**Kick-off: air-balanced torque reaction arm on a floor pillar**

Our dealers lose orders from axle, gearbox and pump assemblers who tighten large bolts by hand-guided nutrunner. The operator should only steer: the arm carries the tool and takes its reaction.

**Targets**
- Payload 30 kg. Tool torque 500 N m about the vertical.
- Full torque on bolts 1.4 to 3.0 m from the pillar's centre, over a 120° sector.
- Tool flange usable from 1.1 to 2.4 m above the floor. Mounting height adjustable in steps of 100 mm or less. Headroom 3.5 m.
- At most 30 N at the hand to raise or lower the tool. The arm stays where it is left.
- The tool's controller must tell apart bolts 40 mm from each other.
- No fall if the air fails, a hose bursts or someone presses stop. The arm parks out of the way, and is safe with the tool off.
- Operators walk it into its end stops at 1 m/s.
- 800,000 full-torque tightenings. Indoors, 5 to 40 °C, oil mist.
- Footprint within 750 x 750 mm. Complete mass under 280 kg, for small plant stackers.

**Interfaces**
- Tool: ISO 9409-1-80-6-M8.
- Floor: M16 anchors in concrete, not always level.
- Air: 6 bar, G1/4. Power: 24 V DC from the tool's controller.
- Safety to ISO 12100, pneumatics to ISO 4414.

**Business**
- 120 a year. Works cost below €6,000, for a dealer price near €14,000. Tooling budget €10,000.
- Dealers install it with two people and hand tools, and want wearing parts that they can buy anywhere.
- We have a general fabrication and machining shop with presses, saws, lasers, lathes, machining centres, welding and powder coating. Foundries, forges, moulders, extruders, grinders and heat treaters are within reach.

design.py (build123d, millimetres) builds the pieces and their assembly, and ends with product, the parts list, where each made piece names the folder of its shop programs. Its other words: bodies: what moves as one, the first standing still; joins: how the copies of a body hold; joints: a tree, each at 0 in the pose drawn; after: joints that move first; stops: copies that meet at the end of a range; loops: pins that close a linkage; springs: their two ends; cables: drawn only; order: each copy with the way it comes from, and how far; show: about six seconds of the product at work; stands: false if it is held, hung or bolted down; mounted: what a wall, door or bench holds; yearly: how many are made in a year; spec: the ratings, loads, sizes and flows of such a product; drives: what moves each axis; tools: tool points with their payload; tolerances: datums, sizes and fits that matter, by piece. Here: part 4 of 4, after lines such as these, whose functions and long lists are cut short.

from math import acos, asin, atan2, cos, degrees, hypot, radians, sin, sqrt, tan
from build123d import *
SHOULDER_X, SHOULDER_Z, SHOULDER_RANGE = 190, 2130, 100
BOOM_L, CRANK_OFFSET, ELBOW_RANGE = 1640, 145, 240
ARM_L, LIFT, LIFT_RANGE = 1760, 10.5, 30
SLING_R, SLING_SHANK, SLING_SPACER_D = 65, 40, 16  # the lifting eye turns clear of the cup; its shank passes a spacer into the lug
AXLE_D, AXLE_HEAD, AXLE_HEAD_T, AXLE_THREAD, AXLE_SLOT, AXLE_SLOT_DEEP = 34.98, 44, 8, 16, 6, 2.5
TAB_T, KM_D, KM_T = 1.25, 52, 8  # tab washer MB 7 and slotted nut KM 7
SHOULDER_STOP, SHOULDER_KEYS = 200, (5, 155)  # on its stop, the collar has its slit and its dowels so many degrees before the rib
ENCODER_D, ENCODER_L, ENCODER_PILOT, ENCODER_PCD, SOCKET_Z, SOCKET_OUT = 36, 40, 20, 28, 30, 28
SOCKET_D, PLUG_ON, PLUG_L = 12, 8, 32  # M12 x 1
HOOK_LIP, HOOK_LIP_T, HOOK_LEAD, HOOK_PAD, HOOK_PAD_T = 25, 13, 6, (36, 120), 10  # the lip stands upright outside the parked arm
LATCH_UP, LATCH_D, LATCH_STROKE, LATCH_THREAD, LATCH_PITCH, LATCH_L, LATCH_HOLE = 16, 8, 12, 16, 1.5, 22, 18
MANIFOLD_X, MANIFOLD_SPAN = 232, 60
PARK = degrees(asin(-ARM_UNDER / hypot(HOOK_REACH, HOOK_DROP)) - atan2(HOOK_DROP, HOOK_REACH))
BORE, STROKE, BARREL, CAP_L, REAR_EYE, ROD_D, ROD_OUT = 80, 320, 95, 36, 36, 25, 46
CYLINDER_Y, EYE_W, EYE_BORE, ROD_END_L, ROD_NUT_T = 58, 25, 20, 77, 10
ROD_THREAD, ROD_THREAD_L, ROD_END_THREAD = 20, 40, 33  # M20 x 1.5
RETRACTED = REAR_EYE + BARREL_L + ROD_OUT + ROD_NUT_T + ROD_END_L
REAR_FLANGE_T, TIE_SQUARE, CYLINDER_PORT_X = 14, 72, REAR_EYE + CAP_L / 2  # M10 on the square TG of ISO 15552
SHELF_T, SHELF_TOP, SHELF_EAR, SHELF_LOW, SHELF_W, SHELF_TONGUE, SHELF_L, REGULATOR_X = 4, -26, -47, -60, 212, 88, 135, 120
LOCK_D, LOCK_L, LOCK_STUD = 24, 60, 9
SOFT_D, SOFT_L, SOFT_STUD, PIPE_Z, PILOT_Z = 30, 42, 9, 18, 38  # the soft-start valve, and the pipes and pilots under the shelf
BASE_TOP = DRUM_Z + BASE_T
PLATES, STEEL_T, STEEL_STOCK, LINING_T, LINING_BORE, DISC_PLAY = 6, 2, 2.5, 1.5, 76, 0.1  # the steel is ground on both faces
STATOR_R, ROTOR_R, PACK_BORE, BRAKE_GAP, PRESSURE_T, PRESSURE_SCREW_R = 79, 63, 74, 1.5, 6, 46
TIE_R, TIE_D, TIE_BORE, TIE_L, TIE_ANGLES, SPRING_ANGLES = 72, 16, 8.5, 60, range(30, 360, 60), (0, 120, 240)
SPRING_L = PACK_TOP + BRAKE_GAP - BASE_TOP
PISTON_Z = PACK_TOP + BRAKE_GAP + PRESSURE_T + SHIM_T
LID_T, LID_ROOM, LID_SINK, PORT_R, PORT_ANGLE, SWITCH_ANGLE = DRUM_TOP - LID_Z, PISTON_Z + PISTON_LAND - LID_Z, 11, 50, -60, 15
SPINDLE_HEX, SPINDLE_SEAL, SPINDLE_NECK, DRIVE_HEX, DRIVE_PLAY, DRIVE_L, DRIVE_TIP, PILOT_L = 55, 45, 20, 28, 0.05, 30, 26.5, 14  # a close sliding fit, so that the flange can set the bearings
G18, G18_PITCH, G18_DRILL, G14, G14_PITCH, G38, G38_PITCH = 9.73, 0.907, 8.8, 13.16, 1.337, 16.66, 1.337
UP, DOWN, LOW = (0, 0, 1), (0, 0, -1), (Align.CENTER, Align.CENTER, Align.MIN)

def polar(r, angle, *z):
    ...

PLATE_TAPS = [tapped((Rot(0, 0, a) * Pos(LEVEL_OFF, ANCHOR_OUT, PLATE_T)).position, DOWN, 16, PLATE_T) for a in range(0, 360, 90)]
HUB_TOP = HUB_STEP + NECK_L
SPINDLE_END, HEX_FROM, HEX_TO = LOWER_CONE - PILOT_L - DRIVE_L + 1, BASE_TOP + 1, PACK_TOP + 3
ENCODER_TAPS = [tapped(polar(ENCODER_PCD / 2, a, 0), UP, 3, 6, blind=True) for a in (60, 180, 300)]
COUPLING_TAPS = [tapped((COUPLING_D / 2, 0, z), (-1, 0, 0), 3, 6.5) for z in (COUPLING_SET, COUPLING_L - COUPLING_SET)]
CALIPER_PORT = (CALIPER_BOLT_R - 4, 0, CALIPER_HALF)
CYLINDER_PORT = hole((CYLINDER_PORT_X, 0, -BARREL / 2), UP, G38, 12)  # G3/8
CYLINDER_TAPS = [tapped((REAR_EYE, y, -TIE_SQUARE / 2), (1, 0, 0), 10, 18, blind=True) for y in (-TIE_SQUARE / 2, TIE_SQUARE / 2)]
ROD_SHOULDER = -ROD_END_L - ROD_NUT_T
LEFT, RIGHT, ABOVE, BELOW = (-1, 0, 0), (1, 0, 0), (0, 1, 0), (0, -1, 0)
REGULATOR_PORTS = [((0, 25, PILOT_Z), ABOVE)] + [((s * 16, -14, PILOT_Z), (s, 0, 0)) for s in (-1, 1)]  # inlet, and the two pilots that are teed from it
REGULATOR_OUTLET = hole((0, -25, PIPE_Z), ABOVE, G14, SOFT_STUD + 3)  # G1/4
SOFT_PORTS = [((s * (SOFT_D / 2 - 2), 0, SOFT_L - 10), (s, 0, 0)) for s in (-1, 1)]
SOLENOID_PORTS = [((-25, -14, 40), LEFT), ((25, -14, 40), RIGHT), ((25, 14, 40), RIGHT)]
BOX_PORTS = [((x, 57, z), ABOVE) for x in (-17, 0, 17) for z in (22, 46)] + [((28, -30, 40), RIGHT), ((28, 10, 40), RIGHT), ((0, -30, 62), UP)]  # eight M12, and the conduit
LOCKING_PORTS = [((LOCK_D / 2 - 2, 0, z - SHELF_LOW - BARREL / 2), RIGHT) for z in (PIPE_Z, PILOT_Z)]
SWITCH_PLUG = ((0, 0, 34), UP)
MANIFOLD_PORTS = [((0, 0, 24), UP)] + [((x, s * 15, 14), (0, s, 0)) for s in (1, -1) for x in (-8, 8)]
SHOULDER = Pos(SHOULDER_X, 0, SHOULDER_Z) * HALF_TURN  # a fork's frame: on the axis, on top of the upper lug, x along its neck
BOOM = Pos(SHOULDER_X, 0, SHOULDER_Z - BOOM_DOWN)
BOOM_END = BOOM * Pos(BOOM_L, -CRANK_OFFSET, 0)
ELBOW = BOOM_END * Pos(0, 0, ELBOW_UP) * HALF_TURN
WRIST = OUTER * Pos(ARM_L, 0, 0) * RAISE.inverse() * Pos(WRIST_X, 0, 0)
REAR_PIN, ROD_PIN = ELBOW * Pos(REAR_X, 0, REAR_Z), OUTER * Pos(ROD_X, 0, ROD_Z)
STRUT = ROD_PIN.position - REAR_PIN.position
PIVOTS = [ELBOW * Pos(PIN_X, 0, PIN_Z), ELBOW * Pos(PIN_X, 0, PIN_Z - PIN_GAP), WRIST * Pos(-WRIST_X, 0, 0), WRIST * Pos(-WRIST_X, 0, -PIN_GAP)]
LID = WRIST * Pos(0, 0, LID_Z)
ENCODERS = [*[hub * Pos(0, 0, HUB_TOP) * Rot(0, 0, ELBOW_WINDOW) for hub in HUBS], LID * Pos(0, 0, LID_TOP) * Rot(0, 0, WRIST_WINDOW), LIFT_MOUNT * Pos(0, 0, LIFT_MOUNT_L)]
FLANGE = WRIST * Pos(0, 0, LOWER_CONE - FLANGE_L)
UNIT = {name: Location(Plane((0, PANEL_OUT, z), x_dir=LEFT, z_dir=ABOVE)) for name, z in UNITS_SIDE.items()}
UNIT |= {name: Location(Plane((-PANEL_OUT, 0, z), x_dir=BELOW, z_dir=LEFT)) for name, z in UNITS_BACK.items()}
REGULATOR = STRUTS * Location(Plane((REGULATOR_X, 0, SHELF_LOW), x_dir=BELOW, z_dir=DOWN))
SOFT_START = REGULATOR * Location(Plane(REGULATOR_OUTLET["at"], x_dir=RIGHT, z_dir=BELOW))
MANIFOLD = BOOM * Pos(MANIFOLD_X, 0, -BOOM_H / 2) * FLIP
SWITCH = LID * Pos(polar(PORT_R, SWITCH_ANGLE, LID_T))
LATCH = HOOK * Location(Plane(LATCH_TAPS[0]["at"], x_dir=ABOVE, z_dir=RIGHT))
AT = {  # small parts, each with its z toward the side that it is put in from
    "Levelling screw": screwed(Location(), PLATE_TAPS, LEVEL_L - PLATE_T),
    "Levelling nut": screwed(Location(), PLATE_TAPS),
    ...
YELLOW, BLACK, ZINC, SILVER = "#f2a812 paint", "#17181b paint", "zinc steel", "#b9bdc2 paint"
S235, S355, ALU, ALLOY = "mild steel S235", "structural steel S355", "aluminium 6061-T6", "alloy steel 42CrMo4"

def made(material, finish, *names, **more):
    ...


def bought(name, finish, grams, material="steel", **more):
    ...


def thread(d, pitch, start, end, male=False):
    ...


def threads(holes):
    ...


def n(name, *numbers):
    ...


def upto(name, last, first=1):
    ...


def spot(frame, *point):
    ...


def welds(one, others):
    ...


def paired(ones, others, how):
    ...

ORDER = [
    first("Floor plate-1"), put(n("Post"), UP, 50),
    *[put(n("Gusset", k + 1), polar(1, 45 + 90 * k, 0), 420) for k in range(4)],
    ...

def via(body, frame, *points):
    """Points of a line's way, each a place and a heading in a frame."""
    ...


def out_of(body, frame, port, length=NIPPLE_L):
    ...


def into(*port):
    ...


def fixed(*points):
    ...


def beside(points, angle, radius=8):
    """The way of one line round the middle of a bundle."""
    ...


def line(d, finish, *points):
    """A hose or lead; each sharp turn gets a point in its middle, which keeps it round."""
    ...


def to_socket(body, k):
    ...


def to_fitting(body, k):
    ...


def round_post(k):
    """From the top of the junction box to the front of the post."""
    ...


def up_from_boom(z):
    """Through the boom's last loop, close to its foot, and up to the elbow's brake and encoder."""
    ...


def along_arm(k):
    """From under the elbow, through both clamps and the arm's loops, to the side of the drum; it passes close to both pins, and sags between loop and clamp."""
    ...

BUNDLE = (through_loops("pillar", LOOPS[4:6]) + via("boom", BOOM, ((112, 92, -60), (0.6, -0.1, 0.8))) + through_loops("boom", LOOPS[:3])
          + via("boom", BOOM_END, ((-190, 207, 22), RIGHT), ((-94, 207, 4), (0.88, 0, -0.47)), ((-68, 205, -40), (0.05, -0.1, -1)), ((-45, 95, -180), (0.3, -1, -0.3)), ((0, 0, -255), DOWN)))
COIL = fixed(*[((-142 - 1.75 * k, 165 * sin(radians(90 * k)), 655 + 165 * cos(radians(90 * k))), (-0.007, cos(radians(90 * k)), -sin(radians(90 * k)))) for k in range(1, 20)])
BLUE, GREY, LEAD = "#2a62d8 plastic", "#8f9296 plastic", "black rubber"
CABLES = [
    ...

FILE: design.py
    *[line(d, finish, out_of("cylinders", unit, outlets[k]), via("cylinders", place, ((turn - CYLINDER_PORT_X, 0, port[0][2]), LEFT)), into("cylinders", place, port))
      for d, finish, unit, outlets, turn, port in ((8, ZINC, SOFT_START, SOFT_PORTS, REGULATOR_X + 26, LOCKING_PORTS[0]), (4, BLUE, REGULATOR, REGULATOR_PORTS[1:], REGULATOR_X - 14, LOCKING_PORTS[1]))
      for k, place in enumerate(AT["Locking valve"])],
    line(6, BLUE, out_of("pillar", UNIT["solenoid"], SOLENOID_PORTS[1]), fixed(((-40, -86, 735), (0.8, 0, 0.6)), ((96, -60, 915), (0.15, 0.2, 1))), beside(BUNDLE, 240)[:2],
         via("boom", BOOM, ((150, 25, -195), (0.9, -0.15, 0.45))), into("boom", MANIFOLD, MANIFOLD_PORTS[0])),
    *[line(6, BLUE, out_of("boom", MANIFOLD, MANIFOLD_PORTS[1 + k]), via("boom", BOOM, ((MANIFOLD_X - s * 8, -54, -59), UP), ((MANIFOLD_X - s * 8 - 12, -54, 140), (-0.15, 0, 1)), ((140 - s * 5, -s * 30 - 18, 238), (-1, 0.45 - s * 0.45, 0))),
           to_fitting("boom", 2 - k)) for k, s in enumerate((1, -1))],
    line(6, BLUE, out_of("boom", MANIFOLD, MANIFOLD_PORTS[3]), via("boom", BOOM, ((MANIFOLD_X + 35, 60, -62), (0.8, -0.05, 0.6)), ((MANIFOLD_X + 180, 44, -6), RIGHT)), beside(BUNDLE, 180)[4:6],
         up_from_boom(-4), via("boom", BOOM_END, ((-56, 130, 200), BELOW)), to_fitting("boom", 3)),
    line(6, BLUE, out_of("boom", MANIFOLD, MANIFOLD_PORTS[4]), via("boom", BOOM, ((MANIFOLD_X + 60, 64, -74), (0.9, 0, 0.3))), beside(BUNDLE, 240)[4:], along_arm(0),
         via("wrist", WRIST, ((68, 45, 235), (0.3, -0.9, 0.3)), ((55, -28, 243), (-0.7, -0.65, -0.25))), to_fitting("wrist", 4)),
    line(5, LEAD, out_of("pillar", UNIT["solenoid"], SOLENOID_PORTS[2]), fixed(((-99, -72, 767), UP)), into("pillar", UNIT["box"], BOX_PORTS[6])),
    line(5, LEAD, out_of("pillar", UNIT["stop"], SOLENOID_PORTS[2]), fixed(((-116, -92, 700), UP), ((-112, -92, 790), UP)), into("pillar", UNIT["box"], BOX_PORTS[7])),
    line(5, LEAD, out_of("pillar", UNIT["box"], BOX_PORTS[1]), fixed(((-122, 55, 935), (-0.25, 1, -0.1))), COIL, fixed(((-120, -125, 860), (0.55, 0.1, 0.8)), ((48, -70, 1000), (0.5, 0.4, 0.75))), beside(BUNDLE, 180)[:2],
         fixed(((70, -60, 1680), (-0.25, -0.35, 0.9)), ((36, -72, 1780), UP), ((36, -72, SHOULDER_Z + 15), UP), ((96, -66, SHOULDER_Z + HUB_TOP + SOCKET_Z), (1, -0.1, 0))), to_socket("pillar", 1)),
    line(5, LEAD, round_post(2), beside(BUNDLE, 60)[:6], up_from_boom(4), via("boom", BOOM_END, ((-30, 40, 300), (0.6, -0.7, 0.25))),
         via("carrier", ENCODERS[1], ((108, 0, 75), (0.35, 0, -1))), to_socket("carrier", 2)),
    line(5, LEAD, round_post(0), beside(BUNDLE, 120), via("carrier", ELBOW, ((78, 100, -412), (0.7, 0.65, 0.15))), via("carrier", ENCODERS[3], ((110, 0, SOCKET_Z), LEFT)), to_socket("carrier", 4)),
    line(5, LEAD, round_post(3), beside(BUNDLE, 300), along_arm(2), via("wrist", ENCODERS[2], ((90, -22, SOCKET_Z - 18), (-0.15, 0.62, 0.75))), to_socket("wrist", 3)),
    line(5, LEAD, round_post(4), beside(BUNDLE, 0), along_arm(1), via("wrist", WRIST, ((28, 52, 280), (0.45, -0.85, 0.2))), into("wrist", SWITCH, SWITCH_PLUG)),
]

COLLAR_NAMES = upto("Shoulder stop collar", 2) + upto("Elbow stop collar", 2)
LIFT_ENDS = [-LIFT_RANGE - LIFT, LIFT_RANGE - LIFT]
TAPER, ENCODER, CALIPER = "taper roller bearing 32007 X, 35 x 62 x 18", "absolute encoder 36 mm, 16 bit, 24 V 1 W, M12 socket", "pneumatic disc brake caliper, two 36 mm pistons with return springs"
AIR_CYLINDER, LOCKOUT, FILTER = "low-friction air cylinder ISO 15552 bore 80 stroke 320, cushioned, with rear swivel eye", "lock-out valve G1/4 with silencer", "filter regulator G1/4 with reverse flow, gauge and outlet tee"
PLUNGER = "indexing plunger M16 x 1.5, pin 8 that can't turn, bevelled over 9, stroke 12, with its spring"

product = {
    "name": "Air-balanced torque reaction arm on a floor pillar",
    "yearly": 120,
    "pieces": {
        **made(S235, BLACK, "Floor plate", threads=threads(PLATE_TAPS)), **made(S235, BLACK, "Gusset", "Valve panel"), **made(S355, BLACK, "Post"),
        **made(S235, YELLOW, "Shoulder caliper mount", "Elbow caliper mount", "Elbow spine", "Valve shelf", "Arm doubler", "Arm strap", "Hook pad"),
        **made(ALLOY, YELLOW, "Shoulder stop collar", "Elbow stop collar"), **made(S355, YELLOW, "Shoulder striker", "Elbow striker", "Stop anvil"),
        **made(S355, YELLOW, "Shoulder channel"),  # S355MC, which bends to a radius of one thickness
        **made(S355, YELLOW, "Shoulder lug", "Shoulder rib", "Elbow upper lug", "Elbow lower lug", "Stop pad", "Fold stop", "Swing housing", "Boom tube", "Knee plate", "Crank tube", "Elbow side plate", "Elbow sensor plate", "Pivot boss", "Cylinder lug", "Trunnion",
               "Outer arm tube", "Arm frame", "Arm cheek", "Pin sleeve", "Rod lug", "Inner arm tube", "Inner arm eye", "Wrist side plate", "Wrist housing", "Brake base"),
        **made(ALLOY, "blackened steel", "Swing axle", "Wrist spindle", "Hand flange", "Cross pin", "Tie tube"),
        **made("hardened shaft steel", "steel", "Link pin", "Sensor pin"),
        **made("steel C45", "blackened steel", "Bearing spacer"),
        **made(S235, "steel", "Brake stator", "Pressure plate", "Brake shim"), **made(S235, ZINC, "Caliper clevis", "Nut bar", "End washer", "Eye spacer"), **made("galvanised steel DX51D", ZINC, "Bracket packer"),
        **made(ALU, "aluminium", "Disc hub", "Bearing cap", "Sensor cup", "Lift sensor mount", "Lift sensor cover", "Brake cylinder", "Brake piston"),
        **made("aluminium 5052-H32", "aluminium", "Drum cover", "Drum flat cover"),
        **made("stainless steel 430", "#8d9094 steel", "Brake disc"),
        **made("phosphor bronze", "bronze", "Distance bush"),
        **made("TPU", "black rubber", "Lift buffer", "Elbow buffer", "Fold pad"),
        **made(ALU, BLACK, "Parking hook"),
        **made(S355, "steel", "Friction disc"),
        **made("spring steel", "steel", "Return spring"),
        "Disc lining": bought("friction ring 126 x 76 x 1.5, moulded and ground to 0.05, friction 0.35", "brown plastic", 22, "bakelite"),
        "Bearing cup": bought(TAPER, "steel", 80), "Bearing cone": bought(TAPER, "steel", 140),
        "Needle bearing": bought("drawn cup needle bearing HK 2520.2RS, 25 x 32 x 20", "blackened steel", 33),
        "Thrust washer": bought("thrust washer 25 x 42 x 2", "bronze", 15, "bronze"),
        "Swing seal": bought("grease seal G 45 x 55 x 4", "black rubber", 6, "rubber NBR"),
        "Wrist seal": bought("radial shaft seal 45 x 62 x 7", "black rubber", 18, "rubber NBR"),
        "Preload shim": bought("shim rings DIN 988 19 x 26, stacked to set the wrist bearings", "steel", 1),
        "Pin shim": bought("shim rings DIN 988 25 x 35, stacked to suit the fork", "steel", 4),
        "Key dowel": bought("hardened dowel pin ISO 8735 8 x 24, with a thread to draw it", "steel", 8),
        "Swing damper": bought("profile damper 43 x 38, 82 J a stroke of 18 mm, 7 kN", "black rubber", 30, "TPE"),
        "Park latch": bought(PLUNGER, "blackened steel", 45, threads=[thread(LATCH_THREAD, LATCH_PITCH, (0, 0, 0), (0, 0, -HOOK_LIP_T), True)]), "Latch pin": bought(PLUNGER, "blackened steel", 28),
        "Tab washer": bought("tab washer MB 7", "steel", 15),
        "Slotted nut": bought("slotted lock nut KM 7, M35 x 1.5", "steel", 66, threads=[thread(AXLE_D, 1.5, (0, 0, 0), (0, 0, KM_T))]),  # M35 at the axle's diameter as cut
        "Circlip": bought("circlip DIN 471 20 x 1.2", "blackened steel", 1, "spring steel", flexible=True),
        "Lifting eye": bought("lifting eye bolt DIN 580 M8, with a 40 mm shank", ZINC, 65, threads=[thread(8, 1.25, (0, 0, 0), (0, 0, -SLING_SHANK), True)]),
        "Encoder": bought(ENCODER, "aluminium", 95, "aluminium", threads=threads(ENCODER_TAPS) + [thread(SOCKET_D, 1, (SOCKET_OUT, 0, SOCKET_Z), (ENCODER_D / 2, 0, SOCKET_Z), True)]),
        "Encoder shaft": bought(ENCODER, "steel", 9),
        "Encoder plug": bought("M12 plug, A-coded, moulded on its shielded lead", "black plastic", 12, "PA6", threads=[thread(SOCKET_D, 1, (0, 0, 0), (0, 0, PLUG_ON + 0.5))]),
        "Coupling": bought("beam coupling 19 x 22, bores 6", "aluminium", 14, "aluminium", threads=threads(COUPLING_TAPS)),
        "Caliper": bought(CALIPER, SILVER, 220, "aluminium", threads=[thread(G18, G18_PITCH, CALIPER_PORT, Vector(CALIPER_PORT) - (0, 0, 9))]), "Brake pad": bought(CALIPER, "dark grey plastic", 25, "bakelite"),
        "Air fitting": bought("push-in fitting G1/8, tube 6", "brass", 10, "brass", threads=[thread(G18, G18_PITCH, (0, 0, 0), (0, 0, -7), True)]),
        "Line clamp": bought("split polyamide clamp for three lines of 5 to 6 mm", "black plastic", 12, "PA6"),
        "Cable loop": bought("hook-and-loop cable strap on a screw mount", "black plastic", 25, "PA6"),
        "Air cylinder": bought(AIR_CYLINDER, "aluminium", 4300, "aluminium", threads=[*threads(CYLINDER_TAPS), thread(G38, G38_PITCH, CYLINDER_PORT["at"], Vector(CYLINDER_PORT["at"]) + (0, 0, CYLINDER_PORT["depth"]))]),
        "Piston rod": bought(AIR_CYLINDER, "chrome", 2000, threads=[thread(ROD_THREAD, 1.5, (0, 0, ROD_SHOULDER), (0, 0, ROD_SHOULDER + ROD_THREAD_L), True)]),
        "Rod nut": {"bought": "ISO4035 M20x1.5"},
        "Rod end": bought("rod end ISO 8139 M20 x 1.5", ZINC, 400, threads=[thread(ROD_THREAD, 1.5, (0, 0, -ROD_END_L), (0, 0, ROD_END_THREAD - ROD_END_L))]),
        "Lock-out valve": bought(LOCKOUT, "#e6d21e paint", 650, "aluminium"), "Lock-out handle": bought(LOCKOUT, "#c0281e plastic", 40, "PA6"),
        "Filter regulator": bought(FILTER, "dark grey paint", 450, "aluminium"), "Gauge": bought(FILTER, "chrome", 50, "brass"),
        "Precision regulator": bought("precision regulator G1/4, 0.1 to 8 bar, 1000 l/min with full relief, with inlet check valve and tees", "dark grey paint", 330, "aluminium",
                                      threads=[thread(G14, G14_PITCH, REGULATOR_OUTLET["at"], Vector(REGULATOR_OUTLET["at"]) + (0, REGULATOR_OUTLET["depth"], 0))]),

        "Soft-start valve": bought("soft-start valve G1/4 with outlet tee, adjustable: 60 Nl/min until its outlet has 3.5 bar, free reverse flow", "aluminium", 110, "aluminium",
                                   threads=[thread(G14, G14_PITCH, (0, 0, 0), (0, 0, -SOFT_STUD), True)]),
        "Pressure switch": bought("pressure switch G1/8, closes at 4.5 bar, 24 V, M12 socket", "steel", 45, threads=[thread(G18, G18_PITCH, (0, 0, 0), (0, 0, -7), True)]),
        "Solenoid valve": bought("3/2 solenoid valve G1/4, normally open, 24 V 2 W", "#8a7d70 paint", 350, "aluminium"),
        "Stop valve": bought("3/2 solenoid valve G1/4, normally closed, 24 V 2 W, with quick exhaust", "dark grey paint", 300, "aluminium"),
        "Junction box": bought("M12 junction box, eight ports", "#b5b2a4 plastic", 300, "PA6"),
        "Locking valve": bought("adjustable pilot-operated locking valve G3/8, shuts both ways under 4.7 bar at its pilot, with release button", "aluminium", 110, "aluminium", threads=[thread(G38, G38_PITCH, (0, 0, 0), (0, 0, -LOCK_STUD), True)]),
        "Brake manifold": bought("push-in manifold, five ports for tube 6", "black plastic", 50, "PBT-GF30"),
        "Piston seal": {"bought": "ORING 119.5x2.5", "material": "rubber NBR"}, "Stem seal": {"bought": "ORING 45.5x2.5", "material": "rubber NBR"},
        **{name: {"bought": size} for name, size in {
            "Levelling screw": "ISO4017 M16x40", "Levelling nut": "ISO4032 M16", "Bracket bolt": "ISO4017 M12x160", "Panel screw": "ISO7380 M5x10", "Post washer": "ISO7089 M12", "Post nut": "ISO7040 M12",
            "Axle set screw with thread lock": "ISO4026 M10x20", "Cap screw": "ISO4762 M8x20", "Disc screw": "ISO4762 M8x50", "Collar screw": "ISO4762 M5x25", "Encoder screw": "ISO4762 M3x10", "Coupling screw": "ISO4026 M3x6",
            "Mount screw": "ISO4762 M5x50", "Cup screw with thread lock": "ISO7380 M4x8", "Clevis screw with thread lock": "ISO7380 M8x20", "Caliper bolt": "ISO4017 M8x60", "Caliper washer": "ISO7089 M8", "Caliper nut": "ISO7040 M8",
            "Hook screw": "ISO4762 M8x50", "Foot screw": "ISO7380 M4x10", "Pin set screw with thread lock": "ISO4026 M8x10", "Spindle screw with thread lock": "ISO4762 M6x20", "Guide pin": "ISO2338 8x70",
            "Tie screw": "ISO4762 M8x120", "Cover screw": "ISO7380 M4x8", "Shelf screw": "ISO4762 M10x35", "Damper screw with thread lock": "ISO4762 M8x16", "Doubler screw with thread lock": "ISO4762 M5x6",
            "Pressure screw with thread lock": "ISO10642 M5x16"}.items()},
    },
    "bodies": {
        "pillar": n("Floor plate"),
        "boom": ["Boom tube-1", "Knee plate-1", "Crank tube-1", "Shoulder caliper mount-1", "Elbow caliper mount-1", "Hook pad-1", "Parking hook-1", "Park latch-1", "Brake manifold-1",
                 *[c for name in ("Shoulder stop collar", "Shoulder striker", "Elbow stop collar", "Elbow striker") for c in upto(name, 2)], *upto("Key dowel", 8),
                 *[c for name in ("Swing housing", "Swing axle", "Tab washer", "Slotted nut", "Axle set screw with thread lock", "Encoder shaft", "Coupling", "Hook screw") for c in upto(name, 2)],
                 *[c for name in ("Caliper", "Caliper clevis", "Nut bar", "Air fitting") for c in upto(name, 3)],
                 *[c for name in ("Bearing cone", "Bearing spacer", "Collar screw", "Coupling screw", "Cable loop") for c in upto(name, 4)],
                 *[c for name in ("Brake pad", "Clevis screw with thread lock", "Caliper bolt", "Caliper washer", "Caliper nut") for c in upto(name, 6)], *upto("Foot screw", 22, 13)],
        "carrier": ["Elbow upper lug-1", "Elbow lower lug-1", "Elbow sensor plate-1", "Elbow side plate-1", "Elbow spine-1", "Cylinder lug-1", "Lifting eye-1", "Eye spacer-1", "Fold stop-1", "Fold pad-1",
                    "Stop anvil-1", *upto("Elbow buffer", 2), "Line clamp-1", *n("Foot screw", 35, 36),
                    "Lift sensor mount-1", "Lift sensor cover-1", "Trunnion-1", "Cross pin-1", *n("Circlip", 1, 2), *upto("Mount screw", 3),
                    *[f"{name}-2" for name in ("Bearing cap", "Disc hub", "Brake disc", "Sensor cup")], *n("Encoder", 2, 4), *n("Encoder plug", 2, 4), *n("Cup screw with thread lock", 3, 4, 7), *n("Encoder screw", 4, 5, 6, 10, 11, 12),
                    *n("Bearing cup", 3, 4), *n("Swing seal", 3, 4), *upto("Cap screw", 8, 5), *upto("Disc screw", 8, 5), *upto("Pivot boss", 4), *upto("Needle bearing", 4)],
        "outer arm": ["Outer arm tube-1", "Sensor pin-1", "Link pin-2", "Trunnion-2", "Cross pin-2", "Encoder shaft-4", "Coupling-4", *n("Coupling screw", 7, 8), *n("Circlip", 3, 4), *n("Pin set screw with thread lock", 1, 3),
                      *[c for name in ("Arm cheek", "Stop pad", "Arm doubler", "Doubler screw with thread lock", "Thrust washer", "Pin shim") for c in upto(name, 4)],
                      *[c for name in ("Arm frame", "Arm strap", "Pin sleeve", "Rod lug") for c in upto(name, 2)], *upto("Cable loop", 10, 7), *upto("Foot screw", 34, 27)],
        "inner arm": ["Inner arm tube-1", *upto("Inner arm eye", 2), *n("Link pin", 1, 3), *n("Pin set screw with thread lock", 2, 4), *upto("Distance bush", 4), *upto("Lift buffer", 4), *upto("Pin shim", 8, 5)],
        "wrist": ["Wrist housing-1", "Brake base-1", "Brake cylinder-1", "Drum cover-1", "Drum flat cover-1", "Air fitting-4", "Encoder-3", "Encoder plug-3", "Sensor cup-3", *n("Cup screw with thread lock", 5, 6), *n("Encoder screw", 7, 8, 9),
                  *upto("Wrist side plate", 2), *upto("Wrist seal", 2), *n("Bearing cup", 5, 6), *upto("Needle bearing", 8, 5), *upto("Tie tube", 6), *upto("Tie screw", 6),
                  *upto("Guide pin", 3), *upto("Return spring", 3), *upto("Brake stator", PLATES), *upto("Cover screw", 10), "Pressure switch-1", "Line clamp-2", *n("Foot screw", 37, 38)],
        "spindle": ["Wrist spindle-1", "Hand flange-1", "Preload shim-1", "End washer-1", *upto("Spindle screw with thread lock", 3), "Encoder shaft-3", "Coupling-3", *n("Coupling screw", 5, 6), *n("Bearing cone", 5, 6),
                    *upto("Friction disc", PLATES), *upto("Disc lining", 2 * PLATES)],
        "brake piston": ["Brake piston-1", "Brake shim-1", "Pressure plate-1", "Piston seal-1", "Stem seal-1", *upto("Pressure screw with thread lock", 3)],
        "cylinders": [*upto("Air cylinder", 2), "Valve shelf-1", "Precision regulator-1", "Soft-start valve-1", *upto("Locking valve", 2), *upto("Shelf screw", 4), *n("Foot screw", 11, 12)],
        "rods": [c for name in ("Piston rod", "Rod nut", "Rod end") for c in upto(name, 2)],
        "latch pin": n("Latch pin"),
    },
    "joins": [  # all welds are MIG fillets and butts, made in a fixture before painting
        *welds("Floor plate-1", ["Post-1", *upto("Gusset", 4)]), *welds("Post-1", upto("Gusset", 4)),
        *welds("Shoulder channel-1", upto("Shoulder lug", 2)), *welds("Shoulder rib-1", ["Shoulder channel-1", *upto("Shoulder lug", 2)]),
        *welds("Stop anvil-1", ["Elbow lower lug-1", "Elbow spine-1"]), *welds("Elbow side plate-1", ["Fold stop-1"]),
        *paired(COLLAR_NAMES, upto("Shoulder striker", 2) + upto("Elbow striker", 2), "weld"),
        *welds("Boom tube-1", ["Swing housing-1", "Knee plate-1", "Shoulder caliper mount-1", "Hook pad-1"]), *welds("Crank tube-1", ["Knee plate-1", "Swing housing-2", "Elbow caliper mount-1"]),
        *[w for plate in ("Elbow sensor plate-1", "Elbow side plate-1") for w in welds(plate, ["Elbow upper lug-1", "Elbow lower lug-1", "Elbow spine-1"])], *welds("Elbow spine-1", ["Elbow upper lug-1", "Elbow lower lug-1"]),
        *paired(["Elbow sensor plate-1", "Elbow side plate-1"] * 2, upto("Pivot boss", 4), "weld"),
        *welds("Cylinder lug-1", ["Elbow lower lug-1", "Trunnion-1"]),
        *welds("Outer arm tube-1", upto("Arm frame", 2) + upto("Arm doubler", 4) + upto("Rod lug", 2)), *paired(upto("Arm cheek", 4) * 2, upto("Arm doubler", 4) + upto("Stop pad", 4), "weld"),
        *[j for name in ("Arm frame", "Arm strap", "Pin sleeve") for j in paired(upto("Arm cheek", 4), n(name, 1, 1, 2, 2), "weld")], *paired(upto("Arm frame", 2), upto("Arm strap", 2), "weld"),
        *welds("Trunnion-2", upto("Rod lug", 2)),
        *welds("Inner arm tube-1", upto("Inner arm eye", 2)),
        *welds("Wrist housing-1", ["Brake base-1", *upto("Wrist side plate", 2)]), *welds("Brake base-1", upto("Wrist side plate", 2)),
        *[j for name in ("Bearing cup", "Swing seal") for j in paired([*upto("Shoulder lug", 2), "Elbow upper lug-1", "Elbow lower lug-1"], upto(name, 4), "press")],
        *paired(n("Wrist housing") * 4, n("Bearing cup", 5, 6) + upto("Wrist seal", 2), "press"), *paired(upto("Pivot boss", 4) + upto("Wrist side plate", 2) * 2, upto("Needle bearing", 8), "press"),
        *paired([*upto("Distance bush", 4), *n("Stop anvil", 1, 1), "Fold stop-1"], [*upto("Lift buffer", 4), *upto("Elbow buffer", 2), "Fold pad-1"], "glue"),
        *paired(n("Friction disc", *sorted(2 * list(range(1, PLATES + 1)))), upto("Disc lining", 2 * PLATES), "glue"),
        *paired(n("Brake base") * 3, upto("Guide pin", 3), "press"),
        *paired(n("Swing housing", 1, 1, 2, 2), COLLAR_NAMES, "clamp"), *paired([name for name in COLLAR_NAMES for _ in SHOULDER_KEYS], upto("Key dowel", 8), "press"),
    ],
    # The wrist's brake takes the tool's torque. Boom and arm then carry it to the post as two sides of a triangle that the socket closes on its bolt,
    # with a side force there of 500 N m / (2.03 m x sine of the elbow's angle): 250 N square, and 490 N at 30 degrees from straight or folded, beyond which
    # the controller, which reads the elbow, holds the tool back. The calipers (34 N m each) only stop drift.
    "joints": [
        {"name": "shoulder", "type": "hinge", "on": "pillar", "moves": "boom", "at": spot(SHOULDER), "axis": UP, "range": [-SHOULDER_RANGE, SHOULDER_RANGE], "after": {"elbow": 180}},
        {"name": "elbow", "type": "hinge", "on": "boom", "moves": "carrier", "at": spot(ELBOW), "axis": UP, "range": [0, ELBOW_RANGE]},
        {"name": "lift", "type": "hinge", "on": "carrier", "moves": "outer arm", "at": spot(PIVOTS[0]), "axis": ABOVE, "range": LIFT_ENDS, "after": {"elbow": 90}},
        {"name": "inner arm pin", "type": "hinge", "on": "carrier", "moves": "inner arm", "at": spot(PIVOTS[1]), "axis": ABOVE},
        {"name": "wrist pin", "type": "hinge", "on": "outer arm", "moves": "wrist", "at": spot(PIVOTS[2]), "axis": ABOVE},
        {"name": "wrist", "type": "hinge", "on": "wrist", "moves": "spindle", "at": spot(WRIST), "axis": UP},
        {"name": "wrist brake", "type": "slide", "on": "wrist", "moves": "brake piston", "at": spot(WRIST, 0, 0, PISTON_Z), "axis": DOWN, "range": [0, BRAKE_GAP]},
        {"name": "cylinder pin", "type": "hinge", "on": "carrier", "moves": "cylinders", "at": spot(REAR_PIN), "axis": ABOVE},
        {"name": "stroke", "type": "slide", "on": "cylinders", "moves": "rods", "at": spot(REAR_PIN), "axis": list(STRUT.normalized()), "range": [RETRACTED - STRUT.length, RETRACTED + STROKE - STRUT.length]},
        {"name": "park latch", "type": "slide", "on": "boom", "moves": "latch pin", "at": spot(LATCH), "axis": BELOW, "range": [0, LATCH_STROKE]},
    ],
    "loops": [{"between": ["inner arm", "wrist"], "at": spot(PIVOTS[3]), "axis": ABOVE}, {"between": ["rods", "outer arm"], "at": spot(ROD_PIN), "axis": ABOVE}],
    "stops": [
        {"joint": "shoulder", "at": SHOULDER_RANGE, "between": ["Shoulder striker-1", "Swing damper-2"]}, {"joint": "shoulder", "at": -SHOULDER_RANGE, "between": ["Shoulder striker-2", "Swing damper-1"]},
        {"joint": "elbow", "at": 0, "between": ["Boom tube-1", "Fold pad-1"]}, {"joint": "elbow", "at": ELBOW_RANGE, "between": ["Elbow striker-2", "Elbow buffer-1"]},
        {"joint": "lift", "at": LIFT_ENDS[0], "between": ["Stop pad-1", "Lift buffer-1"]}, {"joint": "lift", "at": LIFT_ENDS[1], "between": ["Stop pad-3", "Lift buffer-3"]},
        {"joint": "wrist brake", "at": 0, "between": ["Brake piston-1", "Brake cylinder-1"]}, {"joint": "wrist brake", "at": BRAKE_GAP, "between": ["Pressure plate-1", f"Disc lining-{2 * PLATES}"]},
    ],
    "springs": [{"copy": f"Return spring-{k + 1}", "from": ["wrist", spot(WRIST, *polar(TIE_R, a, BASE_TOP))], "to": ["brake piston", spot(WRIST, *polar(TIE_R, a, BASE_TOP + SPRING_L))]} for k, a in enumerate(SPRING_ANGLES)],
    # Two 80 mm bores at 6 bar give 6.03 kN on a lever of 285 mm with the arm level; the full load floats at 4.4 bar over the whole lift.
    # Seals and regulator leave 0.13 bar, or 22 N at the hand. The lift has no brake: shut off, the arm rests on its trapped air. The other axes are moved by hand.
    "drives": [{"joint": "lift", "by": ["Air cylinder-1", "Piston rod-1"], "rated": 1720, "peak": 1720, "speed": 16}],
    "tools": [{"on": "Hand flange-1", "at": spot(FLANGE), "payload_kg": 30}],
    "tolerances": {"Wrist spindle": {"general": "ISO 2768-mK", "features": [{"at": polar((DRIVE_HEX - DRIVE_PLAY) / 2, a, SPINDLE_END + DRIVE_L / 2), "place": 0.015} for a in range(30, 360, 60)]}},
    "cables": CABLES,
    "order": sum(ORDER, []),
    "show": [
        {"move": {"shoulder": -40, "elbow": 165, "lift": 5}, "seconds": 1.4},
        {"move": {"shoulder": -60, "elbow": 115, "lift": -36, "wrist": 90}, "seconds": 1.1},
        {"move": {"wrist brake": BRAKE_GAP}, "seconds": 0.3}, {"move": {"wrist brake": 0}, "seconds": 0.3},
        {"move": {"shoulder": 45, "elbow": 90, "lift": -12, "wrist": -90}, "seconds": 1.5},
        {"move": {"shoulder": 20, "elbow": 45, "lift": 6, "wrist": 0}, "seconds": 0.7},
        {"move": {"shoulder": 0, "elbow": 0, "lift": 0}, "seconds": 0.7},
        {"move": {"lift": PARK - LIFT + 1.5, "park latch": LATCH_STROKE}, "seconds": 0.4}, {"move": {"lift": PARK - LIFT + 0.02}, "seconds": 0.2}, {"move": {"park latch": 0}, "seconds": 0.2},
    ],
    "stands": False,
    "mounted": ["Floor plate-1"],
    "spec": {
        "grams": 210000,
        "volts": 24,
        "loads": [{"on": "Hand flange-1", "newtons": 300, "way": DOWN, "at": spot(FLANGE)}, {"in": "Brake cylinder-1", "bar": 6}, {"joint": "wrist", "newton_metres": 500}],
        "flows": [{"of": "air", "bar": 6, "in": spot(AT["Air fitting"][3], 0, 0, 12), "out": spot(LID, *polar(PORT_R, PORT_ANGLE, LID_ROOM - 2)), "bore": 3.5}],
    },
}
